Subject: Camera car for our hire desks

Hello,

We run hire desks at holiday parks. Families keep asking for something they can drive from a phone and see through, so we want a remote control car: a small four-wheel-drive crawler that carries a camera in front and runs from a USB power bank. We need 5,000 a year. It is a middle-priced product; it must earn its keep, but needn't be the cheapest.

We already stock the camera and the bank. The camera is 52 mm square and 57 mm high, on a 50 mm square magnetic foot, 100 g together, and tilts 20 degrees. It takes the phone's commands by Wi-Fi and passes them on as USB data through the USB-A socket in its back, which also feeds it 5 V, 2 W. The bank is 106 x 51 x 25 mm, 210 g, 10,000 mAh, 5 V at 3 A, with its USB-A sockets in one end. Staff must swap it without tools, and one bank should last two hours.

Guests will drive on floors, dry paths and short grass, with dust and sand about. We want 0.7 m/s on the level, short 30 degree ramps, sills 20 mm high, and a turn between walls 1.5 m apart without reversing. It needs a front light for dusk.

It will be driven into walls at full speed and rolled over. Camera and bank must stay on, and the camera should be spared the blow. Our staff have ordinary screwdrivers and must be able to change a wheel or a suspension part.

Ready to run, it should weigh no more than 1.25 kg and go into our storage boxes, 340 x 210 x 250 mm inside, with the camera on at any tilt.

The maker will be a normal consumer-goods factory, with machining, sheet metal, plastics and assembly under one roof, and outside suppliers for castings, forgings, springs, rubber, electronics, plating and standard parts.

Regards,
Purchasing, hire desks

The designer's answer:

**What the hire desk does to the car**

At the 1.25 kg limit the car weighs 12.3 N. Three cases size most of it:
- Ramp: 12.3 N x sin 30° x 41.5 mm wheel radius = 0.26 N m at the wheels.
- Wall at 0.9 m/s: 0.51 J stopped in about 3 mm gives 2 x 0.51 / 0.003 = 340 N, or 270 m/s² on everything aboard.
- One tyre against a table leg: the hollow tyre gives about 10 mm, so about 100 N.

**1. The bank lies in an open bed, behind the camera**

Inside the chassis the bank would lie some 40 mm lower, but every swap would need a hatch, and the control board would lose its place. In the bed, two rubber bands hold it. Staff unhook them, lift the bank 3.4 mm over its stops and slide it out over the notched tail wall. Its front 18 mm lie in a tunnel under the camera seat, 3.6 mm below the top of its mouth, so that end can't leave upward in a roll.

**2. Each axle has its own motor**

One central motor would need propeller shafts that follow 27 mm of wheel travel, and a bevel pair in each axle. Instead, a 260-size motor lies across each housing and drives through three spur stages: 38/10 x 38/12 x 48/12 = 48 to 1.
- Speed: 9,900 rpm / 48 = 205 rpm, or 0.89 m/s unloaded.
- Torque: 0.0048 N m/A x 48 x 0.73 = 0.17 N m/A. That is 0.15 N m at the 0.9 A stall and 0.08 N m at 0.5 A for long. The ramp asks 0.13 N m per axle, so it is for short climbs.
- Teeth: 0.15 N m / 12 mm = 12.5 N on the last pair, or 12.5 / (4.2 x 0.5 x 0.3) = 20 MPa in the acetal pinion.
- Bearings: bronze bushes, 4 mm bore. The 100 N knock puts about 220 N on a front wheel's outer bush, some 14 MPa.

There is no differential. Both wheels pull when one is on loose ground, and they scrub in turns.

**3. The front wheels steer, from a box that rides on the axle**

Skid steering would save the knuckles. But turning on the spot resists with 0.8 x 12.3 N x 110 mm = 1.08 N m; each side would need 0.29 N m at its wheels, twice what a motor gives. A steering motor on the body would turn the wheels whenever the axle rose, so the whole box is screwed to the front axle.

The tyre's middle runs 25 mm outside the kingpin. At standstill the wheels resist with about 2 x 0.8 x 3.1 N x 25 mm = 0.12 N m. The 030-size motor gives 0.22 N m stalled at the arm through 178 to 1, and 0.11 N m for long.

The same 25 mm lets a knock turn the gears backward. A slip clutch in the second wheel is meant to yield at about 0.33 N m on the arm, an estimate to be tested. The potentiometer sits on the output, beyond the clutch, so a slip doesn't lose the centre.

**4. Both axles are sprung**

A rigid rear axle and a pivoting front one would keep four wheels down with fewer parts. But a rear wheel on a 20 mm sill would tilt the camera by 20 / 156.5, or 7°, and every jolt would reach it. With two equal sprung axles the body takes about half that tilt.

Each axle hangs on two lower links with ball ends and one upper link. The upper link is hinged on trunnions in the chassis, so it also holds the axle sideways. A strut closes 0.44 mm per millimetre of wheel travel. Its spring, 0.8 mm wire, 10.2 mm mean diameter and 8 coils, gives 0.48 N/mm; fitted 7 mm short it pushes 3.3 N, near the 3.5 N that a quarter of the sprung weight asks.

**5. Walls and rolls**

With the wheels straight, the bumper stands 2 mm ahead of the tyres and 4 mm ahead of the steering motor's cap. At full lock one tyre leads it by some 7 mm and meets the wall first. Ribs end in forks on its screws' bosses, and webs tie those bosses to the axle's belly, so the screws don't carry the knock alone.

The camera's magnet holds on a steel disc, and two catches reach 2 mm over the foot's rear rim, where a forward stop would lift it. A rail of 4 mm bars stands over the bank.

**6. One plug feeds everything**

The drive motors stall at 1 A on a full 5 V, and at about 0.9 A behind leads, shunt and bridge. Stalled drives 2 x 0.9 A, steering 0.4 A, camera 0.4 A, lamp 0.24 A and logic 0.02 A come to 2.9 A, against the bank's 3 A. Motors may differ by more than that 0.1 A, so their highest stall current has to be worked out, and the drives' current limited if the sum passes 3 A. The camera and its USB bridge have a rail of their own behind a diode. Pulling the bank's plug stops the car.

The supply lead enters through a hole split between bed and chassis, and the camera's plug passes a slot in the bed, so both leads arrive finished. Motor wires drop through grommets with slack; cable ties take the pull.

**Making, at 5,000 a year**
- Injection moulded, with draft: polycarbonate for bed, nose and rail, which take the rolls; ABS for chassis, housings, rims and struts; nylon for lower links, knuckles, hubs, pinions and output gears, glass-filled for upper links, tie rod, drag link and steering sector; acetal for the compound gears and the clutch's wheel.
- One compound gear serves in six places, and links and struts repeat at the corners, which saves moulds.
- Turned free-cutting steel shafts, headed strut rods, coiled springs, moulded rubber tyres, and one printed circuit board.
- Bought: motors, potentiometer, bushes, pins, screws, lamp strip, plugs, bands.

**Assembly**
1. Lay motor, gears and shaft into each upper shell, click in the lower links, and screw on the lower shell. Close the hole round the motor's wires with a drop of polyamide hot melt; silicone's vapour would foul the motor's brushes.
2. In front, add knuckles, tie rod, steering box and bumper. Screw an upper link to each axle.
3. Click both axles into the tub, shut their seats with the belly plate, and screw on the struts.
4. Fit the board, plug in and tie the leads.
5. Screw on the bed, slide in the lamp strip, then add nose and wheels.
6. Add bank, bands, rail and camera.

**Check against the brief**

Two changes asked for below, to the rail and for the shafts' seals, are not yet in the model that follows. Both hold up its release, as each alters a mould.
- Box: met with the wheels straight: 305 x 188 mm, and 226 mm high with the camera at full tilt. Turned to their stops, the front wheels make it 312 x 209 mm. That leaves only 1 mm of width, so staff should straighten them first.
- Mass: about 1.1 kg estimated; to be weighed.
- Two hours: met by calculation. 37 Wh x 0.85 / 14.5 W = 2.2 h even with everything stalled.
- 0.7 m/s: about 0.8 expected under load; to be tested.
- 30° ramp: to be tested. At the mass limit it takes 0.13 of the 0.15 N m at which the motors stall, so the car only creeps up, and the tyres need a grip of at least 0.58, and more in front, where the slope takes weight off them. Rolling drag and warm windings also eat into that margin; they have to be worked out, and a lower gear chosen if nothing is left. There is no brake but the shorted motors. They hold the slope only at 0.13 x 0.73 / (48 x 0.0048) x 5 ohms = 2.1 of 5 V, so a parked car rolls back at nearly 0.4 m/s. This stays open: the buyer must say whether it has to stand there, which would take a brake.
- Short grass: not shown. For long, the motors push with 2 x 0.08 / 0.0415 = 3.9 N; the grass's drag has to be measured against that.
- 20 mm sill: 25 mm clearance; an axle that jumps 20 mm closes its struts by 9 of their 11 mm. The climb itself is to be tested.
- Turn in 1.5 m: about 1.3 m calculated. The locked axles will widen it; to be tested.
- Wall: the camera doesn't touch it, as even at full tilt it stays some 55 mm behind the bumper's front; the knock itself is to be tested.
- Roll: tunnel, bands, magnet and catches hold bank and camera; to be tested. Sparing the camera is missed: it stands 18 mm above the rail. A hoop clear of the tilted camera would have to pass 226 mm, on much longer thin posts. The rail must still be raised over it, within the 24 mm that the storage box leaves; how thick its bars must be for a roll, and what they add to the mass, has to be worked out.
- Bank swap without tools: met.
- Repair: met. A wheel has one screw; a strut has two more, once the wheel is off. Links take longer: the belly plate must come off, and for a lower link the axle's lower shell too. For an upper link the top screws of the axle's two struts come out as well, to let the axle down, as the link's screw lies under the body.
- Light: met, 70 lm.
- Dust: missed. The axle housings' bellies are closed, as cooling slots there would let sand in under the motors, and hot melt closes the motor wires' holes. But the shafts have no seals. Only 0.3 mm is free between the bushes and the hubs or cups outside them, so either the seals sit inboard and leave the bushes in the sand, or the bushes must move inboard to make room. On the ramp their drag and the tyres' together may take no more than 0.15 - 0.13 = 0.02 N m per axle. Their kind and their seats have to be worked out. Wear and the motors' heat are to be tested, and then the seals' drag on the ramp too.
- Price: not costed; parts, moulds and assembly have to be priced before release.

One more trade-off: the lower links slope 33°, so an axle steers itself a little as it rolls. And 30 N sideways on an axle bends its upper link to about 65 MPa, which damp nylon may not bear. So the upper links are moulded in the tie rod's glass-filled nylon, which bears about 100 MPa when damp. They are still to be tested, in knocks and rolls: through the splayed lower links, the table leg's 100 N alone puts 100 x 78 / 35.5 x 0.166 = 36 N on one, or nearly 80 MPa.

design.py (build123d, millimetres) builds the pieces and their assembly, and ends with product, the parts list, where each made piece names the folder of its shop programs. Its other words: bodies: what moves as one, the first standing still; joins: how the copies of a body hold; joints: a tree, each at 0 in the pose drawn; stops: copies that meet at the end of a range; loops: pins that close a linkage; couples: gears, screws, belts and cables; rolls: how it runs on the floor; springs: their two ends; cables: drawn only; order: each copy with the way it comes from, and how far; show: about six seconds of the product at work; along: threaded on before the wire is fixed; yearly: how many are made in a year; spec: the ratings, loads, sizes and flows of such a product; drives: what moves each axis. Part 1 of 3:

FILE: design.py
"""Four-wheel-drive toy crawler that carries a cube camera and a USB power bank. x to its right, y forward, z up."""

from functools import cache
from math import acos, atan2, cos, degrees, dist, hypot, pi, radians, sin, sqrt, tan

from build123d import *


# Moulding
WALL, SHELL, RIB = 2, 1.6, 1.4
DRAFT, RIB_DRAFT = 1.0, 0.6

# Thread-forming screws of 2.3, and the posts on which eyes rock under a washer head
SCREW_D, PILOT, CLEAR, BOSS_D, WELL_D = 2.3, 1.8, 2.5, 5.2, 4.8
SMALL_SCREW, LONG_SCREW = 1.7, 2
HARD_PILOT, SMALL_PILOT, LONG_PILOT = 1.95, 1.45, 1.7  # wider, as polycarbonate and glass-filled nylon crack
POST_D, POST_H, POST_PILOT, WASHER_D = 4.6, 4.5, 7.5, 6.5
EYE_D, EYE_W, EYE_PLAY, EYE_ROCK = 9, 3.2, 0.25, 18
STEER_PLAY = 0.1  # the steering's eyes and kingpins fit closer

# Wheels
AXLE_Y, AXLE_Z, WHEEL_X = 110, 41.5, 78.25
TYRE_R, TYRE_W, TYRE_WALL, TREAD_H, TREAD_ROWS = 41.5, 31.5, 2.3, 1.2, 28
RIM_R, BEAD_R, RIM_HALF, RIM_FACE, SPOKES, RIM_STUDS = 25, 24, 13.3, 9, 6, 12
HEX_AF, HEX_L, HUB_D, HUB_X, HUB_END = 7, 6, 8.4, 71.3, 85
SHAFT_D, KNURL_D, KNURL_L, KNURL_PRESS, SHAFT_CHAMFER = 3.95, 3.7, 7, 0.08, 0.3
HUB_SEAT = KNURL_L - 0.1  # a hub is pressed on until the shaft's end meets the floor of this bore
WHEEL_SCREW, WHEEL_SCREW_L, TAP_DRILL, TAP_DEPTH, TAP_DRILL_DEPTH = 2, 12, 1.6, 4.5, 5.5  # M2, into the shaft's end
BUSH_D, BUSH_L, BUSH_FLANGE, BUSH_LIP, BUSH_PLAY = 7, 4, 9, 1, 0.05
INNER_BUSH_X, OUTER_BUSH_X = 33, 67

# Spur gears, in the axles and in the steering box
MODULE, SHIFT, BACKLASH = 0.5, 0.3, 0.1
Z_PINION, Z_BIG, Z_SMALL, Z_OUTPUT, Z_SECTOR, SECTOR_TEETH = 10, 38, 12, 48, 56, 13
PINION_W, BIG_W, SMALL_W, THRUST_W, OUTPUT_W, SECTOR_W = 4, 2.5, 5, 0.5, 4.2, 4.4
PIN_D, PIN_BORE, END_PLAY, PINION_PRESS = 2, 2.2, 0.2, 0.08


def centres(z1, z2):
    return MODULE * (z1 + z2) / 2


# Drive train, from the axle inboard; the front axle is the rear one mirrored
SECOND_Y = centres(Z_SMALL, Z_OUTPUT)
FIRST_Y = SECOND_Y + centres(Z_SMALL, Z_BIG)
MOTOR_Z, MOTOR_X = 9.8, -9
MOTOR_Y = FIRST_Y - sqrt(centres(Z_PINION, Z_BIG) ** 2 - MOTOR_Z**2)
PINION_X, FIRST_X, SECOND_X, OUTPUT_X, CROSS_PIN_X = -13, -14.2, -18.2, -21.5, -27.8
GEAR_PINS = [(-11, FIRST_Y), (-11.8, SECOND_Y)]
GEAR_PIN_L, PIN_RIB, CROSS_PIN_D, CROSS_PIN_L, CROSS_HOLE = 16, 3.6, 1.54, 8, 1.5
DRIVE_CAN = (24.2, 18.3, 27, 6.2, 2, 8)  # 260-size flat can: diameter, flats, length, boss, shaft, shaft length
DRIVE_RATIO = Z_BIG / Z_PINION * Z_BIG / Z_SMALL * Z_OUTPUT / Z_SMALL

# Axle housings
ARM_R, ARM_RIB, ARM_TOP, ARM_END = 10, 5.3, 11.3, 70.5
BULGE_R, HOOD_TOP, HOOD_RIB_PITCH, BELLY, CASE_X, CASE_Y = 16, 20.8, 8.7, -13.3, 29.4, 34.8
BARREL_R, BARREL_Y, FRAME_Y, STUD_X, STUD_Y = 13.3, -7, -12.5, 15.8, -9.5
EAR_H, HEAD_SEAT, DOWEL_D, DOWEL_AT = 4.2, 2.5, 2, (36.5, 19.8)
CASE_SCREWS = [(-34.5, 14.5), (34.5, 14.5), (8, 37.2)]
ARM_SCREWS = [(-49, -6), (49, -6), (-58, 6), (58, 6)]
NOSE_SCREWS = [(-32, -12.8), (32, -12.8)]
WIRE_HOLE = (24, 20)

# Suspension
BALL_D, BALL_PLAY, NECK_D, LINK_W, LINK_T = 5.6, 0.2, 2.8, 6.2, 3.6
SEAT_LIP, SADDLE_LIP, LIP_D = 1, 0.8, 8.6  # seats reach so far past the middle of ball and trunnion, which click in
LINK_TOP, LINK_LOW = (27.3, 34.5, 74.4), (35.5, 26)  # on the tub; on the axle, inboard of it
TRUNNION_Y, TRUNNION_Z, TRUNNION_D, TRUNNION_HALF, BARREL_D, BARREL_HALF = 31, 85, 3.4, 8, 5, 5
HORN_Y, HORN_Z, HORN_POST = 21, 32.5, 5.1
STRUT_X, STRUT_TOP, STRUT_LOW = 40, (55, 102), (24, 10.5)  # on the tub; on the axle, inboard and up
STRUT_SCREW_L = 8  # its steel reaches through the post's root
STRUT_RUN, STRUT_RISE = AXLE_Y - STRUT_LOW[0] - STRUT_TOP[0], STRUT_TOP[1] - AXLE_Z - STRUT_LOW[1]
STRUT_L, STRUT_LEAN = hypot(STRUT_RUN, STRUT_RISE), degrees(atan2(STRUT_RUN, STRUT_RISE))
SEAT_D, TUBE_D, TUBE_BORE, SPRING_SEAT, TUBE_TOP, GLAND_H, GLAND_LIP = 14.5, 8.6, 5.9, 10, 27.8, 3, 1.2
ROD_D, ROD_HEAD_D, ROD_HEAD_H, ROD_GRIP, STROKE, SAG = 3, 5.5, 1.5, 7, 12, 1
CAP_SEAT, CAP_CORE = 13.3, 4
SPRING_D, SPRING_WIRE, SPRING_COILS = 11, 0.8, 8
SPRING_FITTED = STRUT_L - CAP_SEAT - SPRING_SEAT
SPRING_FREE = 42.5
ROD_FOOT = TUBE_TOP - GLAND_H - SAG - ROD_HEAD_H
CAP_MOUTH = STRUT_L - (TUBE_TOP + GLAND_LIP + STROKE - SAG)
ROD_L = STRUT_L - CAP_MOUTH + ROD_GRIP - ROD_FOOT
LINK_RUN = (LINK_TOP[0] - LINK_LOW[0], AXLE_Y - LINK_LOW[1] - LINK_TOP[1], LINK_TOP[2] - AXLE_Z)
LINK_L, LINK_YAW = hypot(*LINK_RUN), degrees(atan2(-LINK_RUN[0], LINK_RUN[1]))
UPPER_RUN, UPPER_DROP = AXLE_Y - HORN_Y - TRUNNION_Y, TRUNNION_Z - AXLE_Z - HORN_Z
UPPER_L = hypot(UPPER_RUN, UPPER_DROP)

# Steering, from the front axle's centre
KINGPIN_X, YOKE_IN, YOKE_OUT, BEAM_END, KNUCKLE_IN, KNUCKLE_BACK, KNUCKLE_END = 53, 11.3, 14.5, 36.7, 6, 7.5, 17
KINGPIN_D, KINGPIN_L, KINGPIN_THREAD = 4, 3.5, 5  # the shoulder and the thread of a kingpin screw
DRAG_AT, LEVER_LOW, LEVER_TOP, TIE_T = (47.5, 24), -1.5, 1.5, 3.2
TIE_AT = (58, 23)  # outboard of the kingpin, so that the inner wheel steers more than the outer
LOCK, TOE_IN, TOE_OUT, STOP_D = (-33, 24), 24.2, 26.7, 5  # the arm's range, from right lock to left; how far a knuckle swings to its stop
CUP_X, CUP_D, CUP_BORE, CUP_LIP, CUP_DEPTH, DRIVE_BALL, DRIVE_PIN_L = 37.3, 10, 6.4, 2.5, 6.3, 6, 10
STUB_NECK, STUB_COLLAR = 3.2, (5.2, 6.4)
STEER_Z, STEER_OUT_X, ARM_L, ARM_T, ARM_Y, ARM_HUB = 28, 14, 20, 3.5, 23, 6.3
BOX_BACK, BOX_DEPTH, COVER_H, BOX_PAD = -2.5, 16.5, 5.4, (31.5, 4.5, 16.5)
BOX_RIM = BOX_BACK + SHELL
BOX_FLOOR = BOX_RIM + BOX_DEPTH
BOX_FACE = BOX_FLOOR + SHELL
STEER_PIN_1 = (STEER_OUT_X - centres(Z_SMALL, Z_SECTOR), 0)
STEER_PIN_2 = (STEER_PIN_1[0] + centres(Z_SMALL, Z_BIG) * cos(radians(72)), centres(Z_SMALL, Z_BIG) * sin(radians(72)))
STEER_MOTOR = (STEER_PIN_1[0] - centres(Z_PINION, Z_BIG), 0)
STEER_STACK, SECTOR_DEPTH, STEER_PIN_L, STEER_SHAFT_D, STEER_FLAT = (0.7, 4.8, 8.8), 11.9, 20, 6, 2
SECTOR_CLOCK = sum(LOCK) / 2
DRUM_R, DRUM_W, FLUTES, FLUTE_DEPTH, FLUTE_FLANK = 3.9, 3.3, 8, 0.45, 30  # the slip clutch
CLUTCH_RING, CLUTCH_ARM, CLUTCH_WEB, CLUTCH_HUB, CLUTCH_W = 7.3, 0.9, 1, (3.8, 2.2), 6.5
ARM_SEAT_D, ARM_SEAT_FLATS, ARM_SEAT_L = 5.8, 3.8, 4.8
BOX_SCREWS = [(23.6, 8.9), (23.6, -8.3), (-20.9, 10.8)]
BOX_DOWELS, WIRE_LUG, LUG_HOLE = [(18, -9.3), (8.2, 9.4)], (18, 15.8), 2.4
BOX_STAY = (17, 9, 26)  # two posts on the front hood, on which the box's lid is screwed: across, inboard and up
STEER_CAN = (15.5, 12, 18.6, 4.8, 1.5, 5.9)  # 030-size flat can
POT_W, POT_T = 13, 3.4
STEER_RATIO = Z_BIG / Z_PINION * (Z_BIG / Z_SMALL) ** 2 * Z_SECTOR / Z_SMALL
BUMPER_Y, BUMPER_HALF, BUMPER_TOP, BUMPER_SCREW, BUMPER_PAD = 40.6, 23, 10, (16, 13.3), -11.5
BUMPER_RIBS, BUMPER_RIB_TOP = (-11, 0, 11), -5.6
FORK_W, FORK_Y, FORK_PLAY = 4.8, (14.8, 17.8), 0.1  # the bumper's two forks, which bear on its screws' bosses

# Chassis tub
TUB_X, TUB_LOW, TUB_TOP, SHELF_Z, SHELF_Y, KEEL_Y, SLOPE_Y = 35, LINK_TOP[2], 115, 97, 60.5, 34, 43
POCKET_X, POCKET_Y, POCKET_TOP, SOCKET_BOSS_D, PLATE_LOW = 13.7, 25, 88.5, 9.5, 70.6
PLATE_SCREW, BED_SCREW, BOARD_SCREW = (19.5, 28.5), (22.5, 51), (25, 17.5)
TOWER_D, TOWER_TOP = 7.8, 107.5  # the posts that the bed stands on
BOARD_Z, BOARD_SIZE, BOARD_T = 83, (58, 44), 1.6
LOOM_HOLE, LOOM_HOLE_D, LOOM_D, LEAD_NOTCH_Y = (11, 51), 9.5, 3.2, 21  # each hole passes the plugs of its wires
SHELF_RISE, GROMMET_LIP, TIE_W, WIRE_D = 0.5, 1.5, 2.5, 1.1

# Bed
BED_X, BED_TAIL, BED_FRONT, BED_LOW, BED_TOP, BED_R = 55.3, -98, 72, 107, 125, 6
BED_FLOOR = TUB_TOP + WALL
APRON_X, APRON_LOW, LEAD_D, LEAD_Z, TAIL_NOTCH = 23, 98, 4, BED_LOW, (38, 34.4, 120.5)
APRON_DECK = 101.5
HOOK_X, HOOK_LOW, BAND_Y, BAND_T, BAND_W = 48.5, 102, (-48, -5), 1, 8
CAMERA_LEAD_D, CAMERA_LEAD_X = 3, 45
PLUG_SLOT, LAMP_WAY_X, LAMP_WAY_Z = (9.4, 1, 25.5), -8, 113  # the slot's width and ends, which pass the camera's plug; the way of the lamp's wires
BANK_SIZE, BANK_TAIL = (51, 106, 25), -66
TAPE_SIZE, TAPE_R = (40, 20, 1), 3
BANK_Z = BED_FLOOR + TAPE_SIZE[2]
USB_A, MICRO_USB = (12, 4.5), (6.9, 1.8)  # USB-A and micro-USB plug shells
BANK_PORT = (10.2, 134.7)

# Nose and camera seat
NOSE_X, NOSE_BACK, NOSE_FRONT, SEAT_FRONT, SEAT_Z, SEAT_TOP = 32.3, 22, 99, 81, 152, 178.5
HOOD_HIGH, HOOD_LOW, TUNNEL_TOP, NOSE_SCREWS_Y, NOSE_SCREW_X = 157, 143, 146.6, (31, 54), 38.2
LAMP_SIZE, LAMP_Z, LAMP_BACK, CHIN_Z = (52, 15), 120.5, NOSE_FRONT - 6.5, 109
CAMERA_W, CAMERA_Y, CAMERA_LOW, CAMERA_TOP, CAMERA_PORT_Z, LENS_Z = 52, 52.5, 155.6, 212.5, 179.3, 193.5
DISC_D, DISC_T, FOOT_W, MAGNET_SIZE = 40, 1.5, 50, (20, 2)
FOOT_PLATE, FOOT_RIM, CATCH_X, CATCH_REACH = 2.2, 3, (13, 20), 2  # the foot's lower plate, and two catches over its rear rim

# Guardrail: its nodes as (y, z)
RAIL_X, RAIL_D, NODE_D, NODE_IN, NODE_OUT, BAR_END = 51, 4, 6, 46.4, 53.4, 49.6
RAIL_TOP, RAIL_REAR, PEG_HIGH, PEG_LOW = (6, 191), (-86, 161.7), (42, 163.4), (66, 145)
RAIL_POSTS, RAIL_STAYS, RAIL_FOOT, FOOT_D, COLLAR_TOP = (PEG_LOW[0], -92), (30, -20), 125.2, 4.8, 127.5
RAIL_SEAT = 51.4

# Sockets on the control board: ways, x, y
SOCKETS = {"J2": (4, 23, 6), "J3": (2, 17.3, -17.5), "J4": (2, 17.3, 17.5), "J5": (2, 10, 17.5), "J6": (3, -4, 17.5), "J7": (2, -14, 17.5)}
INLET, PH, XH = (-8, -17.5), (2, 6), (2.5, 7)  # the supply's socket J1; pitch and height of JST PH and XH

X, Y, Z = (1, 0, 0), (0, 1, 0), (0, 0, 1)
LEFT, RIGHT, FORWARD, BACKWARD, DOWN = (-1, 0, 0), X, Y, (0, -1, 0), (0, 0, -1)
SIDES = (-1, 1)
CUT, KEEP = Mode.SUBTRACT, Mode.INTERSECT
FRONT_VIEW = Plane(origin=(0, 0, 0), x_dir=X, z_dir=(0, -1, 0))


# Features that many pieces share

def lean(height, draft=DRAFT):
    return abs(height) * tan(radians(draft))


def inset(points, by):
    """A counter-clockwise outline with each side moved inward."""
    moved = []
    for a, b, c in zip(points[-1:] + points[:-1], points, points[1:] + points[:1]):
        n, m = (Vector(p[1] - q[1], q[0] - p[0]).normalized() for p, q in ((a, b), (b, c)))
        moved.append(tuple(Vector(*b) + (n + m) * by / (1 + n.dot(m)))[:2])
    return moved


def block(x0, x1, y0, y1, z0, z1, r=0, draft=0, mode=Mode.ADD, on=Plane.XY):
    """A block with these sizes at z0; with draft it narrows toward z1, with negative draft it widens."""
    grow = lean(z1 - z0, -draft) if draft < 0 else 0
    if draft < 0:
        z0, z1 = z1, z0
    width, depth = abs(x1 - x0) + 2 * grow, abs(y1 - y0) + 2 * grow
    with BuildPart() as solid:
        with BuildSketch():
            RectangleRounded(width, depth, r + grow) if r else Rectangle(width, depth)
        extrude(amount=abs(z1 - z0), taper=abs(draft))
    add(on.location * Location(((x0 + x1) / 2, (y0 + y1) / 2, z0), (0 if z1 > z0 else 180, 0, 0)) * solid.part, mode=mode)


def prism(points, on, start, end, mode=Mode.ADD):
    """An outline on a plane, extruded from start to end along its normal."""
    with BuildSketch(on.offset(start)) as outline:
        Polygon(*points, align=None)
    extrude(outline.sketch, amount=end - start, dir=on.z_dir, mode=mode)


def raised(sketch, z0, z1, draft=DRAFT, mode=Mode.ADD):
    """A sketch at z0, extruded up or down to z1 with draft."""
    with BuildPart() as solid:
        with BuildSketch():
            add(sketch)
            if z1 < z0:
                mirror(about=Plane.XZ, mode=Mode.REPLACE)
        extrude(amount=abs(z1 - z0), dir=Z, taper=draft)
    add(Location((0, 0, z0), (0 if z1 > z0 else 180, 0, 0)) * solid.part, mode=mode)


def turned(profile, at=(0, 0, 0), along=Z, mode=Mode.ADD):
    """A closed profile of (radius, height), revolved about an axis."""
    with BuildPart() as solid:
        with BuildSketch(Plane.XZ):
            Polygon(*profile, align=None)
        revolve(axis=Axis.Z)
    add(Plane(at, x_dir=Y if abs(Vector(along).normalized().X) > 0.9 else None, z_dir=along).location * solid.part, mode=mode)


def boss(d, at, height, along=Z, draft=DRAFT, mode=Mode.ADD):
    """A round boss or core pin, d across at its tip, that rises from at."""
    turned([(0, 0), (d / 2 + lean(height, draft), 0), (d / 2, height), (0, height)], at, along, mode)


def rounds(places, d, z0, z1, draft=DRAFT, mode=Mode.ADD):
    for x, y in places:
        boss(d, (x, y, z0), abs(z1 - z0), (0, 0, 1 if z1 > z0 else -1), draft, mode)


def hole(d, at, depth, along=Z):
    boss(d, at, depth, along, 0, CUT)


def seat(d, at, depth, along=Z):
    """A hole with a lead-in, for a pin or a collar."""
    turned([(0, 0), (d / 2 + 0.3, 0), (d / 2, 0.3), (d / 2, depth), (0, depth)], at, along, CUT)


def pilot(at, depth, along, d=PILOT):
    """A screw's pilot hole with its lead-in and draft."""
    mouth = d / 2 + 0.03
    turned([(0, 0), (mouth + 0.25, 0), (mouth, 0.25), (mouth - lean(depth, RIB_DRAFT), depth), (0, depth)], at, along, CUT)


def dowel(at, along):
    turned([(0, 0), (DOWEL_D / 2, 0), (DOWEL_D / 2, 1.6), (DOWEL_D / 2 - 0.3, 2), (0, 2)], at, along)


def bar(a, b, d, mode=Mode.ADD):
    boss(d, a, dist(a, b), tuple(Vector(b) - Vector(a)), 0, mode)


def ball(d, at, mode=Mode.ADD):
    with Locations(at):
        Sphere(d / 2, mode=mode)


def post(at, along, height=POST_H):
    """The post that an eye turns on, from its shoulder."""
    r, tip = POST_D / 2, POST_D / 2 - lean(height, RIB_DRAFT)
    turned([(0, 0), (r, 0), (tip, height - 0.3), (tip - 0.3, height), (0, height)], at, along)


def eye(at, along, mode=Mode.ADD, play=EYE_PLAY):
    """A barrel eye whose waisted hole lets it rock on its post; cut, it opens only the hole."""
    half, waist = EYE_W / 2, (POST_D + play) / 2
    mouth, rim = waist + lean(half, EYE_ROCK), half - lean(EYE_D / 2 - waist - lean(half, EYE_ROCK), 15)
    if mode == CUT:
        turned([(0, -half), (mouth, -half), (waist, 0), (mouth, half), (0, half)], at, along, CUT)
    else:
        turned([(0, -half), (mouth, -half), (EYE_D / 2 - 0.1, -rim), (EYE_D / 2, 0), (EYE_D / 2 - 0.1, rim), (mouth, half), (0, half)], at, along)


MOUTH_HALF = NECK_D / 2 + 0.25
MOUTH_PLAN = [(-MOUTH_HALF, -2), (MOUTH_HALF, -2), (MOUTH_HALF, 0), (MOUTH_HALF + lean(12, 10), 12), (-MOUTH_HALF - lean(12, 10), 12), (-MOUTH_HALF, 0)]


def seat_lip(d, at, yaw):
    """The rim of a ball's seat below the ball's middle, open for the neck."""
    with BuildPart() as lip:
        boss(d, (0, 0, 0), SEAT_LIP, DOWN, 0)
        prism(MOUTH_PLAN, Plane.XY, -SEAT_LIP, 0, CUT)
    add(Location(at, (0, 0, yaw)) * lip.part)


def socket(at, yaw, low, high, reach=8):
    """A ball's seat, and the mouth in which its neck swings from low to high; yaw 0 looks along +y."""
    lower, upper = (Vector(cos(radians(a)), sin(radians(a))) for a in (low, high))
    below, above = Vector(lower.Y, -lower.X) * MOUTH_HALF, Vector(-upper.Y, upper.X) * MOUTH_HALF
    with BuildPart() as mouth:
        prism([tuple(p)[:2] for p in (below, below + lower * reach, above + upper * reach, above)], Plane.YZ, -5, 5)
        prism(MOUTH_PLAN, Plane.XY, -12, 12, KEEP)
    add(Location(at, (0, 0, yaw)) * mouth.part, mode=CUT)
    ball(BALL_D + BALL_PLAY, at, CUT)


def tooth_outline(teeth, count=None):
    """Involute teeth, the middle one on +x; pinions are shifted out and wheels in. With count, a sector."""
    small = teeth < 17
    pitch, shift = MODULE * teeth / 2, SHIFT if small else -SHIFT
    base, tip, root = pitch * cos(radians(20)), pitch + MODULE * (shift + (0.9 if small else 1)), pitch + MODULE * (shift - 1.25)
    involute = lambda r: tan(acos(base / r)) - acos(base / r)
    half = lambda r: (MODULE * (pi / 2 + 2 * shift * tan(radians(20))) - BACKLASH / 2) / (2 * pitch) + involute(pitch) - involute(max(r, base))
    start, step = max(base, root), 2 * pi / teeth
    at = lambda r, a: (r * cos(a), r * sin(a))
    rows = [(k - (count - 1) / 2) * step for k in range(count)] if count else [k * step for k in range(teeth)]
    with BuildSketch() as outline:
        with BuildLine():
            for a in rows:
                for side in SIDES:
                    ThreePointArc(*(at(r, a + side * half(r)) for r in (start, (start + tip) / 2, tip)))
                    if root < start:
                        Line(at(root, a + side * half(root)), at(start, a + side * half(start)))
                Line(at(tip, a - half(tip)), at(tip, a + half(tip)))
                if not count or a != rows[-1]:
                    Line(at(root, a + half(root)), at(root, a + step - half(root)))
            if count:
                Polyline(at(root, rows[-1] + half(root)), (0, 2), (0, -2), at(root, rows[0] - half(root)))
        make_face()
    return outline.sketch


def meshed(turn, teeth, at, other_teeth, other_at):
    """How far a gear is turned so that it meshes with one that is turned by turn."""
    line = degrees(atan2(other_at[1] - at[1], other_at[0] - at[0]))
    return line + 180 - 180 / other_teeth - (turn - line) * teeth / other_teeth


# Wheels

def tyre_section(under):
    """The tyre's section, so far under the tops of its lugs."""
    sunk = max(under - TREAD_H, 0)
    side = [(TYRE_R - 1 - under * 0.96, 7 - under * 0.3), (37.2 - under * 0.75, 13.3 - under * 0.66), (32.5 - under * 0.1, TYRE_W / 2 - 0.1 - min(under, 0.8) - sunk), (RIM_R + 2, RIM_HALF - sunk)]
    with BuildSketch(Plane.XZ) as section:
        with BuildLine():
            Spline(*((r, -z) for r, z in side[::-1]), (TYRE_R - under, 0), *side)
            Polyline(side[-1], (BEAD_R, side[-1][1]), (BEAD_R, -side[-1][1]), (side[-1][0], -side[-1][1]))
        make_face()
    return section.sketch


@cache
def tyre_body(under):
    with BuildPart() as body:
        revolve(tyre_section(under), Axis.Z)
    return body.part


LUG_TOPS = [(TYRE_R, 1.5), (41.1, 4.5), (39.9, 9), (37.4, 13.2), (34.6, 15.2), (31.5, TYRE_W / 2), (30.2, 15.5), (29.4, 13)]
# Tread blocks as (round the tyre, across it): two shoulder lugs and two centre blocks in each pair of rows
TREAD = [(0, [(-2.2, 4.8), (0.2, 5.6), (2.8, 9.5), (3.2, 17), (-2.4, 17), (-2.2, 10)]),
         (1, [(-1.4, 4.8), (1.2, 6.4), (2.2, 11), (2.6, 17), (-2.6, 17), (-1.4, 11)]),
         (0, [(-2.2, -0.3), (0.4, -0.3), (2.8, 3.6), (-3, 3.6)]),
         (1, [(-0.8, 0.3), (0.4, 0.3), (3, 2.2), (0.6, 4.1), (-2.4, 4.1)])]


def make_tyre():
    step = 360 / TREAD_ROWS
    tread = []
    for row, outline in TREAD:
        for side in SIDES:
            with BuildPart() as lug:
                prism([(-side * u, -side * v) for u, v in outline], Plane.YZ, -TYRE_R - 1, -28)
                turned([*((r, -z) for r, z in LUG_TOPS[::-1]), *LUG_TOPS], mode=KEEP)
                add(tyre_body(TREAD_H + 0.5), mode=CUT)
            tread += [lug.part.solid().rotate(Axis.Z, (k + row + side / 4 - 0.25) * step) for k in range(0, TREAD_ROWS, 2)]
    with BuildPart() as tyre:
        add(tyre_body(TREAD_H))
        add(tyre_body(TREAD_H + TYRE_WALL), mode=CUT)
        for s in SIDES:
            turned([(BEAD_R, s * (RIM_HALF - 2.6)), (RIM_R + 1.2, s * (RIM_HALF - 2.6)), (RIM_R + 2, s * (RIM_HALF - 1)), (BEAD_R, s * (RIM_HALF - 1))])
        add(tread)
    return tyre.part


def hexagon(across, z0, z1, mode=Mode.ADD):
    with BuildSketch(Plane.XY.offset(z0)) as outline:
        RegularPolygon(across / 2, 6, major_radius=False)
    extrude(outline.sketch, amount=z1 - z0, mode=mode)


RIM_FLOOR, SCREW_BORE = HUB_END - WHEEL_X, WHEEL_SCREW / 2 + 0.1


def make_rim():
    inner, ridge, top = RIM_R - SHELL, RIM_HALF - 2.7, RIM_HALF + 1.7
    with BuildPart() as rim:
        turned([(inner + 0.2, -RIM_HALF - 1.5), (RIM_R + 1, -RIM_HALF - 1.3), (RIM_R + 1, -RIM_HALF - 0.1), (RIM_R, -RIM_HALF), (RIM_R, -ridge), (RIM_R + 0.8, -ridge + 0.1),
                (RIM_R + 0.8, -ridge + 1), (RIM_R, -ridge + 2), (RIM_R, ridge - 2), (RIM_R + 0.8, ridge - 1), (RIM_R + 0.8, ridge - 0.1), (RIM_R, ridge), (RIM_R, RIM_HALF),
                (RIM_R + 2.5, RIM_HALF + 0.1), (RIM_R + 2.4, top), (inner - 0.4, top), (inner - 1.4, RIM_FACE + WALL), (6.5, RIM_FACE + WALL), (6, RIM_FACE + 3.4), (4, RIM_FACE + 3.4), (3.6, RIM_FLOOR + 2), (SCREW_BORE, RIM_FLOOR + 2),
                (SCREW_BORE, RIM_FLOOR - HEX_L + 0.3), (5.5, RIM_FLOOR - HEX_L + 0.3), (5.7, RIM_FACE), (inner - 0.2, RIM_FACE)])
        hexagon(HEX_AF + 0.15, -1, RIM_FLOOR, CUT)
        turned([(0, 0), (4.4, 0), (3.5, 0.9), (0, 0.9)], (0, 0, RIM_FLOOR - HEX_L + 0.3), mode=CUT)
        with BuildSketch(Plane.XY.offset(RIM_FACE - 1)):
            with PolarLocations(0, SPOKES):
                Polygon((9, -1.2), (19.6, -7), (20.8, 0), (19.6, 7), (9, 1.2), align=None)
            fillet(vertices(), 1)
        extrude(amount=WALL + 2, mode=CUT)
        with PolarLocations(0, SPOKES, start_angle=180 / SPOKES):
            with BuildPart(mode=Mode.PRIVATE) as web:
                block(5, inner + 0.5, -0.55, 0.55, RIM_FACE - 4, RIM_FACE + 0.1, draft=-DRAFT)
            add(web.part)
        with Locations((0, 0, top)), PolarLocations(RIM_R + 0.2, RIM_STUDS):
            Cone(1.2, 1, 0.7, align=(Align.CENTER, Align.CENTER, Align.MIN))
    return rim.part


def knurl_bore():
    """The blind seat that a shaft's knurled end is pressed into, from z = 0."""
    r = (KNURL_D - KNURL_PRESS) / 2
    turned([(0, 0), (r + 0.2, 0), (r, 0.3), (r, HUB_SEAT), (0, HUB_SEAT)], mode=CUT)


def make_wheel_hex():
    length = HUB_END - HUB_X
    with BuildPart() as hub:
        boss(HUB_D, (0, 0, length - HEX_L), length - HEX_L, DOWN)
        hexagon(HEX_AF, length - HEX_L, length)
        chamfer(faces().sort_by(Axis.Z)[-1].edges(), 0.4)
        knurl_bore()
        turned([(0, HUB_SEAT), (SCREW_BORE, HUB_SEAT), (SCREW_BORE + 0.07, length - 0.3), (SCREW_BORE + 0.35, length), (0, length)], mode=CUT)
    return hub.part


def shaft_end(hub, tapped):
    """The profile of the knurled end for a hub whose face lies at hub; a wheel's screw goes into a tapped one."""
    r, k, c, end = SHAFT_D / 2, KNURL_D / 2, SHAFT_CHAMFER, hub + HUB_SEAT
    thread, drill, floor = WHEEL_SCREW / 2, TAP_DRILL / 2, end - TAP_DRILL_DEPTH
    middle = [(thread, end), (thread, end - TAP_DEPTH), (drill, end - TAP_DEPTH), (drill, floor), (0, floor - lean(drill, 31))] if tapped else [(0, end)]
    return [(r, end - KNURL_L), (k, end - KNURL_L), (k, end - c), (k - c / 2, end), *middle]


def axle_shaft(hub, tapped):
    half = shaft_end(hub, tapped)
    with BuildPart() as shaft:
        turned([(r, -z) for r, z in half[::-1]] + half)
        hole(CROSS_HOLE, (-SHAFT_D, 0, CROSS_PIN_X), 2 * SHAFT_D, X)
    return shaft.part


def make_rear_shaft():
    return axle_shaft(HUB_X, tapped=True)


def make_front_shaft():
    return axle_shaft(CUP_X, tapped=False)


STUB_NECK_Z = sqrt(DRIVE_BALL**2 - STUB_NECK**2) / 2
STUB_TIP = 2.4


def make_stub_axle():
    r, neck = DRIVE_BALL / 2, STUB_NECK / 2
    with BuildPart() as stub:
        with BuildSketch(Plane.XZ):
            with BuildLine():
                ThreePointArc((sqrt(r**2 - STUB_TIP**2), -STUB_TIP), (r, 0), (neck, STUB_NECK_Z))
                Polyline((neck, STUB_NECK_Z), (neck, STUB_COLLAR[0]), (r, STUB_COLLAR[0]), (r, STUB_COLLAR[1]), (SHAFT_D / 2, STUB_COLLAR[1]),
                         *shaft_end(HUB_X - KINGPIN_X, tapped=True), (0, -STUB_TIP), (sqrt(r**2 - STUB_TIP**2), -STUB_TIP))
            make_face()
        revolve(axis=Axis.Z)
        hole(PIN_D - 0.02, (-DRIVE_BALL, 0, 0), 2 * DRIVE_BALL, X)
    return stub.part


CUP_L, CUP_WEB = KINGPIN_X + CUP_LIP - CUP_X, HUB_SEAT + 2


def cup_slot(mode):
    block(-CUP_D, CUP_D, -1.15, 1.15, CUP_L - CUP_DEPTH + 0.3, CUP_L + 1, draft=-RIB_DRAFT, mode=mode)


def make_drive_cup():
    floor = CUP_L - CUP_DEPTH
    with BuildPart() as cup:
        turned([(0, 0), (HUB_D / 2 - 0.3, 0), (HUB_D / 2, floor - 3), (CUP_D / 2 - 0.1, floor - 1), (CUP_D / 2, CUP_L), (CUP_BORE / 2 + 0.4, CUP_L), (CUP_BORE / 2, CUP_L - 0.6), (CUP_BORE / 2 - 0.06, floor), (0, floor)])
        knurl_bore()
        boss(2.4, (0, 0, floor), floor - CUP_WEB, DOWN, mode=CUT)
        cup_slot(CUT)
    return cup.part


# Gears

def pinion(shaft):
    r = (shaft - PINION_PRESS) / 2
    with BuildPart() as gear:
        extrude(tooth_outline(Z_PINION), amount=PINION_W)
        turned([(0, 0), (r + 0.15, 0), (r, 0.3), (r, PINION_W), (0, PINION_W)], mode=CUT)
    return gear.part


def make_drive_pinion():
    return pinion(DRIVE_CAN[4])


def make_steering_pinion():
    return pinion(STEER_CAN[4])


def make_compound_gear():
    with BuildPart() as gear:
        extrude(tooth_outline(Z_BIG), amount=BIG_W)
        extrude(tooth_outline(Z_SMALL), amount=BIG_W + SMALL_W)
        turned([(4.2, BIG_W), (4.5, BIG_W - 1), (7, BIG_W - 1), (7.3, BIG_W)], mode=CUT)
        boss(4, (0, 0, 0), THRUST_W, DOWN)
        hole(PIN_BORE, (0, 0, -THRUST_W), THRUST_W + BIG_W + SMALL_W)
    return gear.part


def flute(root, reach):
    """A vee whose flattened point lies at root on +y."""
    half = 0.15 + reach / tan(radians(FLUTE_FLANK))
    return [(-0.15, root), (0.15, root), (half, root + reach), (-half, root + reach)]


def make_clutch_wheel():
    """A wheel whose two spring arms press their noses into the flutes of the clutch pinion's drum."""
    face, tip = DRUM_R + 0.3, DRUM_R - FLUTE_DEPTH - 0.04
    nose = flute(tip, face - tip)
    with BuildPart() as wheel:
        extrude(tooth_outline(Z_BIG), amount=BIG_W)
        boss(2 * CLUTCH_RING + 2.2, (0, 0, BIG_W), DRUM_W - BIG_W)
        hole(2 * CLUTCH_RING, (0, 0, 0), DRUM_W)
        with BuildSketch():
            Polygon(*nose[:3], (nose[2][0], face + CLUTCH_ARM), (-CLUTCH_RING + 1, face + CLUTCH_ARM), (-CLUTCH_RING + 1, face), nose[3], align=None)
            mirror(about=Plane.XZ)
        extrude(amount=DRUM_W)
        with BuildSketch():
            Circle(CLUTCH_RING + 1.2)
            Rectangle(3 * CLUTCH_RING, 2 * DRUM_R - 2, mode=KEEP)
        extrude(amount=-CLUTCH_WEB)
        boss(CLUTCH_HUB[0], (0, 0, 0), CLUTCH_HUB[1], draft=0)
        hole(PIN_BORE, (0, 0, -CLUTCH_WEB), CLUTCH_WEB + CLUTCH_HUB[1])
    return wheel.part


def make_clutch_pinion():
    with BuildPart() as gear:
        turned([(0, 0), (DRUM_R - FLUTE_DEPTH - 0.15, 0), (DRUM_R, 0.6), (DRUM_R, DRUM_W), (0, DRUM_W)])
        with BuildSketch():
            with PolarLocations(0, FLUTES):
                Polygon(*flute(DRUM_R - FLUTE_DEPTH, FLUTE_DEPTH + 0.1), align=None)
        extrude(amount=DRUM_W, mode=CUT)
        extrude(Pos(0, 0, DRUM_W) * tooth_outline(Z_SMALL), amount=CLUTCH_W - DRUM_W)
        hole(CLUTCH_HUB[0] + 0.2, (0, 0, 0), CLUTCH_HUB[1] + 0.2)
        hole(PIN_BORE, (0, 0, 0), CLUTCH_W)
    return gear.part


OUTPUT_PIN = OUTPUT_X - CROSS_PIN_X
OUTPUT_HUB, OUTPUT_BORE = OUTPUT_PIN + 2, SHAFT_D + BUSH_PLAY


def make_output_gear():
    with BuildPart() as gear:
        extrude(tooth_outline(Z_OUTPUT), amount=OUTPUT_W)
        turned([(4.3, OUTPUT_W), (4.5, 2), (9, 2), (9.2, OUTPUT_W)], mode=CUT)
        boss(CROSS_PIN_L + 0.4, (0, 0, 2), OUTPUT_HUB - 2)
        turned([(0, 0), (OUTPUT_BORE / 2 + 0.3, 0), (OUTPUT_BORE / 2, 0.3), (OUTPUT_BORE / 2, OUTPUT_HUB), (0, OUTPUT_HUB)], mode=CUT)
        hole(CROSS_HOLE, (-6, 0, OUTPUT_PIN), 12, X)
    return gear.part


SECTOR_Y = BOX_FLOOR - SECTOR_DEPTH
SECTOR_SHAFT_L = ARM_Y + ARM_SEAT_L - SECTOR_Y
SECTOR_STEP = BOX_FACE - SECTOR_Y


def d_shape(d, flat):
    """A round with one flat, toward -x."""
    with BuildSketch() as outline:
        Circle(d / 2)
        with Locations((-flat - d / 2, 0)):
            Rectangle(d, d, mode=CUT)
    return outline.sketch


def arm_seat(play=0):
    """A round with two flats, by which the sector's shaft turns the arm."""
    with BuildSketch() as outline:
        Circle((ARM_SEAT_D + play) / 2)
        Rectangle(ARM_SEAT_FLATS + play, 2 * ARM_SEAT_D, mode=KEEP)
    return outline.sketch


def make_steering_sector():
    r = STEER_SHAFT_D / 2
    with BuildPart() as sector:
        extrude(Rot(0, 0, SECTOR_CLOCK) * tooth_outline(Z_SECTOR, SECTOR_TEETH), amount=SECTOR_W)
        turned([(0, -SECTOR_STEP), (r, -SECTOR_STEP), (r + 0.02, -SECTOR_DEPTH + END_PLAY), (r + 0.6, -SECTOR_DEPTH + END_PLAY), (r + 0.8, 0), (r + 0.85, SECTOR_W), (r, SECTOR_W), (r, SECTOR_W + 1.7), (r - 0.3, SECTOR_W + 2), (0, SECTOR_W + 2)])
        raised(d_shape(STEER_SHAFT_D, STEER_FLAT), -SECTOR_STEP, SECTOR_Y - ARM_Y + END_PLAY, RIB_DRAFT)
        raised(arm_seat(), SECTOR_Y - ARM_Y + END_PLAY, -SECTOR_SHAFT_L, 0)
        chamfer(faces().sort_by(Axis.Z)[0].edges(), 0.3)
        boss(2.8, (0, 0, SECTOR_W + 2), SECTOR_W + 2 + SECTOR_STEP - 1, DOWN, RIB_DRAFT, CUT)
        pilot((0, 0, -SECTOR_SHAFT_L), POST_PILOT, Z, SMALL_PILOT)
    return sector.part


# Axle housings: inboard is +y, and the split lies at z = 0

def spun(profile, wall, y=0):
    """A body of revolution along x through (x, radius), or the room inside its wall."""
    outline = inset([(x, -r) for x, r in profile] + profile[::-1], wall)[len(profile):]
    turned([(0, outline[0][0]), *((r, x) for x, r in outline), (0, outline[-1][0])], (0, y, 0), X)


def cut_from(end_view, side_view, wall):
    """What two outlines share, one seen from behind and one from the side, or the room inside its wall."""
    with BuildPart() as solid:
        prism(inset(end_view, wall), FRONT_VIEW, -80, 80)
        prism(inset(side_view, wall), Plane.YZ, -80, 80, KEEP)
    add(solid.part)


def waisted(a, b, low, high):
    """A rectangle with draft both ways from the split."""
    return [(a + lean(low), low), (b - lean(low), low), (b, 0), (b - lean(high), high), (a + lean(high), high), (a, 0)]


@cache
def housing(front, wall):
    centre = [(-32.7, ARM_R), (-32.6, 11.2), (-25.8, BULGE_R), (-20.5, BULGE_R), (-18.5, 13.2), (-12, 13.2), (-11, 11.1), (31.4, 11.1), (32.4, ARM_R)]
    with BuildPart() as body:
        if front:
            spun([(-35, ARM_R), *centre, (35, ARM_R)], wall)
            for s in SIDES:
                cut_from(waisted(*sorted((s * (26.5 + wall * 0.6), s * BEAM_END)), -YOKE_OUT, YOKE_OUT), waisted(-8, 8, -YOKE_OUT, YOKE_OUT), wall)
        else:
            spun([(-ARM_END, 7.5), (-ARM_END + 6.5, ARM_R), *centre, (ARM_END - 6.5, ARM_R), (ARM_END, 7.5)], wall)
            cut_from(waisted(-63.5, 63.5, -ARM_TOP, ARM_TOP), waisted(-ARM_RIB - 0.2, ARM_RIB + 0.2, -ARM_TOP, ARM_TOP), wall)
            spun([(-15, 6), (-10.9, BARREL_R), (16.8, BARREL_R), (21, 6)], wall, BARREL_Y)
            cut_from([(-11.3, -13.8), (17.3, -13.8), (21.5, -6), (22.5, 0), (21.5, 6), (17.3, 13.8), (-11.3, 13.8), (-15.5, 6), (-16.4, 0), (-15.5, -6)], waisted(FRAME_Y, -2, -15, 15), wall)
        cut_from([(-25.5, BELLY), (25.5, BELLY), (CASE_X - 0.2, -9.4), (CASE_X, 0), (CASE_X - 0.2, 11.5), (19.1, HOOD_TOP), (-20.3, HOOD_TOP), (-CASE_X + 0.2, 12), (-CASE_X, 0), (-CASE_X + 0.2, -9.4)],
                 [(2, BELLY), (29.5, BELLY), (CASE_Y - 0.2, -8), (CASE_Y, 0), (CASE_Y - 0.3, 15.3), (29.5, HOOD_TOP), (11, HOOD_TOP), (1.5, 10.8), (-2, 0)], wall)
        spun([(-24.8, 10.4), (-23.6, 12.2), (-12.4, 12.2), (-11.2, 10.4)], wall, FIRST_Y)
    return body.part


def shell_screws(front):
    return CASE_SCREWS + (NOSE_SCREWS if front else ARM_SCREWS)


def bush_places(front):
    """Where each bush's flange starts, and the way that its body points."""
    return [(s * INNER_BUSH_X, s) for s in SIDES] if front else [(-INNER_BUSH_X, -1), *((s * OUTER_BUSH_X, s) for s in SIDES)]


def screw_wells(front):
    for x, y in shell_screws(front):
        boss(WELL_D, (x, y, -16), 16 - HEAD_SEAT, draft=RIB_DRAFT, mode=CUT)


def paddle(tip, root, length, turn=0):
    """An outline that is round about the origin and runs out along -x to a straight root; tip and root are half widths."""
    with BuildSketch() as plan:
        with BuildLine():
            ThreePointArc((0, -tip), (tip, 0), (0, tip))
            Polyline((0, tip), (-length, root), (-length, -root), (0, -tip))
        make_face()
    return Rot(0, 0, turn) * plan.sketch


STRUT_SHOULDER = STRUT_X - POST_H / 2
GUARD_Y, GUARD_TOP, TOWER_X, TOWER_WEBS = (16, 18.2), 23.5, 32.7, (17.5, 26.5)
LEVER_END = Vector(DRAG_AT[0] - KINGPIN_X, DRAG_AT[1]).rotate(Axis.Z, TOE_IN) + Vector(KINGPIN_X, 0)
LOCK_STOP = LEVER_END + Vector(-1, -1).normalized() * (WASHER_D + STOP_D) / 2  # a nose that the lever's end meets at full toe-in


@cache
def shell_outside(front, up):
    """One half of an axle housing before it is hollowed."""
    with BuildPart() as shell:
        add(housing(front, 0))
        block(-ARM_END, ARM_END, -50, 50, 0, up * 30, draft=DRAFT, mode=KEEP)
        for s in SIDES:
            block(s * 26, s * 39.9, 8.2 if front else 4, LINK_LOW[1] + 4.4, 0, up * EAR_H, 3.5, DRAFT)
            if front:
                block(s * 26, s * (BEAM_END - 0.4), 4, 14, 0, up * (EAR_H - 0.2), draft=DRAFT)
                raised(Pos(s * KINGPIN_X, 0) * paddle(5.8, 7.5, KINGPIN_X - 35.6, 90 - 90 * s), up * YOKE_IN, up * YOKE_OUT, 3)
        for x, y in CASE_SCREWS + NOSE_SCREWS * front:
            boss(BOSS_D if up > 0 else 7.2, (x, y, 0), 8.2 if up > 0 else EAR_H + 1, (0, 0, up))
        if not front:
            prism([(-32.5, -11), (-29.5, -13.5), (-29.5, -10), (-32.5, -10)], Plane.XY, 0, up * 0.7)
        if up > 0:
            for k in range(-2, 3):
                block(k * HOOD_RIB_PITCH - 1.4, k * HOOD_RIB_PITCH + 1.4, 11.2, 29.3, HOOD_TOP - 0.5, HOOD_TOP + 1.3, draft=8)
            boss(WASHER_D, (0, HORN_Y, HOOD_TOP - 0.5), HORN_Z - HORN_POST / 2 - HOOD_TOP + 0.5)
            post((0, HORN_Y, HORN_Z - HORN_POST / 2), Z, HORN_POST)
            for s in SIDES:
                block(s * TOWER_X, s * (TOWER_X + 2.8), GUARD_Y[0] + 0.5, STRUT_LOW[0] + 3.45, EAR_H - 0.5, STRUT_LOW[1], draft=DRAFT)
                boss(WASHER_D, (s * (TOWER_X + 0.2), *STRUT_LOW), STRUT_SHOULDER - TOWER_X - 0.2, (s, 0, 0))
                post((s * STRUT_SHOULDER, *STRUT_LOW), (s, 0, 0))
                with BuildPart(mode=Mode.PRIVATE) as guard:
                    prism([(s * x, z) for x, z in ((TOWER_X - 0.1, 4), (36, 4), (36, 12), (38.5, GUARD_TOP - 3), (STRUT_X, GUARD_TOP - 2.9), (STRUT_X, GUARD_TOP - 0.1), (TOWER_X + 0.2, GUARD_TOP))], FRONT_VIEW, -20, -14)
                    block(*GUARD_Y, 0, 30, s * 32, s * 41, draft=DRAFT, on=Plane.YZ, mode=KEEP)
                add(guard.part)
                for y in TOWER_WEBS:
                    block(s * (CASE_X - 1), s * (TOWER_X + 0.3), y - RIB / 2, y + RIB / 2, EAR_H - 0.5, STRUT_LOW[1] - 0.2, draft=RIB_DRAFT)
                if front:
                    boss(6.4, (s * BOX_PAD[0], -BOX_PAD[1], YOKE_OUT - 1), BOX_PAD[2] - YOKE_OUT + 1)
                    boss(BOSS_D, (s * BOX_STAY[0], BOX_STAY[1], 14), BOX_STAY[2] - 14)
                    raised(Pos(s * LOCK_STOP.X, -LOCK_STOP.Y) * paddle(STOP_D / 2, STOP_D / 2 - 0.2, 3.5, -90 - 20 * s), 0, LEVER_TOP + 1.5)
        else:
            for s in SIDES:
                if front:
                    boss(BOSS_D, (s * BUMPER_SCREW[0], -BUMPER_SCREW[1], 0), -BUMPER_PAD, DOWN)
                    block(s * BUMPER_SCREW[0] - RIB / 2, s * BUMPER_SCREW[0] + RIB / 2, -BUMPER_SCREW[1], 3, BUMPER_PAD, 0, draft=-RIB_DRAFT)  # a web from the boss to the belly
                else:
                    boss(4.2, (s * STUD_X, STUD_Y, 0), 16.5, DOWN)
            screw_wells(front)
    return shell.part


@cache
def shell_ribs(front, up):
    """The walls, seats and bosses inside one half."""
    root, can = up * 21, DRIVE_CAN
    with BuildPart() as ribs:
        wall = lambda x0, x1, y0, y1, tip=0: block(x0, x1, y0, y1, tip, root, draft=-RIB_DRAFT)
        for x, way in bush_places(front):
            wall(x - way * 1.5, x + way * (BUSH_L - 0.4), -7.4, 7.4)
        wall(MOTOR_X - 1.9, MOTOR_X - 0.3, 6, CASE_Y)
        for y, face in ((FIRST_Y, FIRST_X), (SECOND_Y, SECOND_X)):
            wall(face + THRUST_W + END_PLAY, MOTOR_X - 1, y - PIN_RIB / 2, y + PIN_RIB / 2)
            wall(-CASE_X + 0.4, face - BIG_W - SMALL_W - END_PLAY, y - PIN_RIB / 2, y + PIN_RIB / 2)
        for x in (MOTOR_X + 4, MOTOR_X + can[2] - 2):
            if up > 0:
                wall(x - 0.6, x + 0.6, 6, CASE_Y)
            else:
                wall(x - 0.6, x + 0.6, MOTOR_Y - 8, MOTOR_Y + 8, MOTOR_Z - can[1] / 2)
        if up > 0:
            wall(MOTOR_X + can[2] + 0.3, MOTOR_X + can[2] + 1.7, 6, CASE_Y, MOTOR_Z + 4.3)
        for x, y in shell_screws(front):
            boss(BOSS_D if up > 0 else 6.8, (x, y, root), 21, (0, 0, -up), RIB_DRAFT)
        if front and up > 0:
            for s in SIDES:
                boss(BOSS_D, (s * BOX_PAD[0], -BOX_PAD[1], YOKE_OUT), 6.5, DOWN)
        add(housing(front, SHELL / 2), mode=KEEP)
        if up > 0:
            r, flat = can[0] / 2 + 0.05, can[1] / 2 + 0.05
            with BuildPart(mode=Mode.PRIVATE) as cradle:
                boss(2 * r, (MOTOR_X - 0.05, MOTOR_Y, MOTOR_Z), can[2] + 0.1, X, 0)
                block(MOTOR_X - 0.05, MOTOR_X + can[2] + 0.05, MOTOR_Y - r, MOTOR_Y + r, MOTOR_Z, -1, draft=-RIB_DRAFT)
                split(bisect_by=Plane.XY.offset(MOTOR_Z + flat), keep=Keep.BOTTOM)
                boss(can[3] + 0.1, (MOTOR_X - 2.6, MOTOR_Y, MOTOR_Z), 3, X, 0)
                block(MOTOR_X - 2.6, MOTOR_X + 0.4, MOTOR_Y - can[3] / 2 - 0.05, MOTOR_Y + can[3] / 2 + 0.05, MOTOR_Z, -1, draft=-RIB_DRAFT)
            add(cradle.part, mode=CUT)
    return ribs.part


def lip_room(side, mode):
    """The step in a lower shell's ear, for the lip of the ball's seat."""
    half = LIP_D / 2 + 0.1
    block(side * (LINK_LOW[0] - half), side * (LINK_LOW[0] + half + 1), LINK_LOW[1] - half, LINK_LOW[1] + half + 1, 0, -SEAT_LIP, mode=mode)


@cache
def axle_shell(front, up):
    with BuildPart() as shell:
        add(shell_outside(front, up))
        add(housing(front, SHELL), mode=CUT)
        add(shell_ribs(front, up))
        for x, way in bush_places(front):
            fit, rim = BUSH_D / 2 + 0.01, BUSH_FLANGE / 2 + 0.15
            turned([(0, -2), (SHAFT_D / 2 + 0.5, -2), (SHAFT_D / 2 + 0.5, -0.05), (rim, -0.03), (rim, BUSH_LIP + 0.03), (fit, BUSH_LIP + 0.05), (fit, BUSH_L + 0.2), (0, BUSH_L + 0.2)], (x, 0, 0), (way, 0, 0), CUT)
        for x, y in GEAR_PINS:
            hole(PIN_D + 0.02, (x + 0.1, y, 0), GEAR_PIN_L + 0.2, LEFT)
        for s in SIDES:
            centre = (s * LINK_LOW[0], LINK_LOW[1], 0)
            if up > 0:
                seat_lip(LIP_D, centre, s * LINK_YAW)
            else:
                lip_room(s, CUT)
            socket(centre, s * LINK_YAW, 16, 42, 9)
            if front:
                seat(KINGPIN_D + STEER_PLAY, (s * KINGPIN_X, 0, up * YOKE_OUT), YOKE_OUT - YOKE_IN, (0, 0, -up))
            if up > 0:
                hole(DOWEL_D + 0.1, (s * DOWEL_AT[0], DOWEL_AT[1], 0), 2.4)
                pilot((s * (STRUT_SHOULDER + POST_H), *STRUT_LOW), STRUT_SCREW_L + 0.6, (-s, 0, 0))
                if front:
                    pilot((s * BOX_PAD[0], -BOX_PAD[1], BOX_PAD[2]), 6.6, DOWN)
                    pilot((s * BOX_STAY[0], *BOX_STAY[1:]), 7, DOWN)
            else:
                dowel((s * DOWEL_AT[0], DOWEL_AT[1], 0), Z)
                if front:
                    pilot((s * BUMPER_SCREW[0], -BUMPER_SCREW[1], BUMPER_PAD), 10, Z)
                else:
                    pilot((s * STUD_X, STUD_Y, -16.5), 3, Z)
        for x, y in shell_screws(front):
            if up > 0:
                pilot((x, y, 0), 6.1, Z)
            else:
                hole(CLEAR, (x, y, -HEAD_SEAT), HEAD_SEAT)
        if up > 0:
            pilot((0, HORN_Y, HORN_Z + HORN_POST / 2), POST_PILOT, DOWN)
            boss(3, (0, HORN_Y, HOOD_TOP - SHELL), 6.5, mode=CUT)
            boss(3.6, (*WIRE_HOLE, 5), 17, mode=CUT)
        else:
            screw_wells(front)
    return shell.part

def mirrored(shape, about):
    with BuildPart() as other:
        add(shape)
        mirror(about=about, mode=Mode.REPLACE)
    return other.part


def make_rear_upper_shell():
    return axle_shell(False, 1)


def make_rear_lower_shell():
    return axle_shell(False, -1)


def make_front_upper_shell():
    return mirrored(axle_shell(True, 1), Plane.XZ)


def make_front_lower_shell():
    return mirrored(axle_shell(True, -1), Plane.XZ)


# Steering

KNUCKLE_TOP = YOKE_IN - 0.15
KINGPIN_TOP = KNUCKLE_TOP + KINGPIN_L
DRAG_Z = STEER_Z - ARM_L
TIE_POST = TIE_T + 0.3


def knuckle_fork(mode):
    """The room in which the drive cup turns."""
    block(-8, 8, -KNUCKLE_IN, KNUCKLE_IN, KNUCKLE_BACK, -7, draft=-DRAFT, on=Plane.YZ, mode=mode)


def knuckle(drag_post):
    """The right knuckle, about its kingpin."""
    drag, tie = ((x - KINGPIN_X, y) for x, y in (DRAG_AT, TIE_AT))
    r = WASHER_D / 2
    with BuildPart() as part:
        for up in SIDES:
            raised(paddle(5.3, 6.8, KNUCKLE_BACK + 2.2, 180), 0, up * KNUCKLE_TOP)
        knuckle_fork(CUT)
        boss(10.6, (KNUCKLE_BACK + 1, 0, 0), KNUCKLE_END - KNUCKLE_BACK - 1, X)
        # the lever, with the tie rod's post below and the drag link's above; its round end meets the lock stop
        prism([(KNUCKLE_BACK + 0.1, 4), (KNUCKLE_END - 2, 4), (KNUCKLE_END - 4, 12.5), (tie[0] + 2.6, tie[1] + 1.4), (tie[0], tie[1] + r - 0.2), (drag[0], drag[1] + r - 0.2), (drag[0] - 2, drag[1] - 2.2), (5, 9), (KNUCKLE_BACK + 0.1, 8.4)],
              Plane.XY, LEVER_LOW, LEVER_TOP)
        rounds([drag, tie], WASHER_D, LEVER_LOW, LEVER_TOP, 0)
        boss(BOSS_D, (*tie, LEVER_TOP), 1)
        post((*tie, LEVER_LOW), DOWN, TIE_POST)
        pilot((*tie, LEVER_LOW - TIE_POST), LEVER_TOP + 1 - LEVER_LOW + TIE_POST, Z)
        if drag_post:
            boss(WASHER_D - 0.25, (*drag, LEVER_TOP), DRAG_Z - POST_H / 2 - LEVER_TOP)
            post((*drag, DRAG_Z - POST_H / 2), Z)
            pilot((*drag, DRAG_Z + POST_H / 2), 10, DOWN)
        for up in SIDES:
            pilot((0, 0, up * KNUCKLE_TOP), KNUCKLE_TOP - KNUCKLE_IN + 1, (0, 0, -up))
        fit = BUSH_D / 2 - 0.04
        turned([(0, KNUCKLE_BACK), (fit + 0.3, KNUCKLE_BACK), (fit, KNUCKLE_BACK + 0.3), (fit, KNUCKLE_BACK + 3.2), (2.8, KNUCKLE_BACK + 3.2), (2.8, KNUCKLE_END - 3.2), (fit, KNUCKLE_END - 3.2),
                (fit, KNUCKLE_END - 0.3), (fit + 0.3, KNUCKLE_END), (0, KNUCKLE_END)], along=X, mode=CUT)
    return part.part


def make_right_knuckle():
    return knuckle(True)


def make_left_knuckle():
    return mirrored(knuckle(False), Plane.YZ)


def make_tie_rod():
    with BuildPart() as rod:
        r, rim, h = (POST_D + STEER_PLAY) / 2, EYE_D / 2 - 0.2, TIE_T / 2
        prism(waisted(-2.1, 2.1, -h, h), Plane.YZ, -TIE_AT[0], TIE_AT[0])
        for s in SIDES:
            turned([(0, -h), (rim - 0.1, -h), (rim, 0), (rim - 0.1, h), (0, h)], (s * TIE_AT[0], 0, 0))
            turned([(0, -h), (r, -h), (r, h - 0.3), (r + 0.3, h), (0, h)], (s * TIE_AT[0], 0, 0), mode=CUT)
    return rod.part


ARM_EYE_Y = ARM_Y + ARM_T + POST_H / 2
DRAG_END = (DRAG_AT[0] - STEER_OUT_X, DRAG_AT[1] - ARM_EYE_Y, 0)


def make_drag_link():
    bend = (7.5, 0, 0)
    with BuildPart() as link:
        eye((0, 0, 0), Y, play=STEER_PLAY)
        eye(DRAG_END, Z, play=STEER_PLAY)
        bar((3.7, 0, 0), bend, 2.5)
        ball(3.4, bend)
        bar(bend, tuple(Vector(DRAG_END) + (Vector(bend) - Vector(DRAG_END)).normalized() * 3.8), 3)
        eye((0, 0, 0), Y, CUT, STEER_PLAY)
        eye(DRAG_END, Z, CUT, STEER_PLAY)
    return link.part


def make_steering_arm():
    """About its shaft; it hangs toward +y, and its post points along +z."""
    with BuildPart() as arm:
        with BuildSketch():
            Circle(5)
            Polygon((-4.4, 0), (4.4, 0), (WASHER_D / 2, ARM_L), (-WASHER_D / 2, ARM_L), align=None)
            with Locations((0, ARM_L)):
                Circle(WASHER_D / 2 + 0.1)
        extrude(amount=ARM_T, taper=DRAFT)
        post((0, ARM_L, ARM_T), Z)
        pilot((0, ARM_L, ARM_T + POST_H), ARM_T + POST_H, DOWN)
        block(-1.6, 1.6, 6, ARM_L - 4.5, ARM_T + 0.1, 1.6, 1.2, 3, CUT)
        boss(9.4, (0, 0, ARM_T), ARM_HUB - ARM_T)
        raised(arm_seat(0.1), 0, ARM_SEAT_L, 0, CUT)
        hole(SMALL_SCREW + 0.2, (0, 0, 0), ARM_HUB)
    return arm.part


# The steering box's pieces lie with x as the car's, y up and z toward the tail

def box_wall(wall, z0, z1, draft, mode=Mode.ADD):
    """The box's outline with the hump over its middle gear, or the room inside its wall."""
    with BuildSketch() as outline:
        Polygon(*inset([(-24.8, -10.4), (6, -16.2), (13, -16.2), (27.5, -11.2), (27.5, 12.6), (-24.8, 14.8)], wall), align=None)
        fillet([v for v in vertices() if abs(v.X) > 20], 3.6 - wall)
    raised(outline.sketch, z0, z1, draft, mode)
    r = 12.3 - wall
    turned([(0, z0), (r, z0), (r - lean(z1 - z0, draft), z1), (0, z1)], (*STEER_PIN_2, 0), mode=mode)


PIN_SEAT = (STEER_PIN_L - BOX_DEPTH) / 2 + 0.1
LUG_T = 2.4
CLUTCH_FRONT, CLUTCH_BACK = STEER_STACK[1] - CLUTCH_WEB - END_PLAY, STEER_STACK[1] + CLUTCH_W + END_PLAY
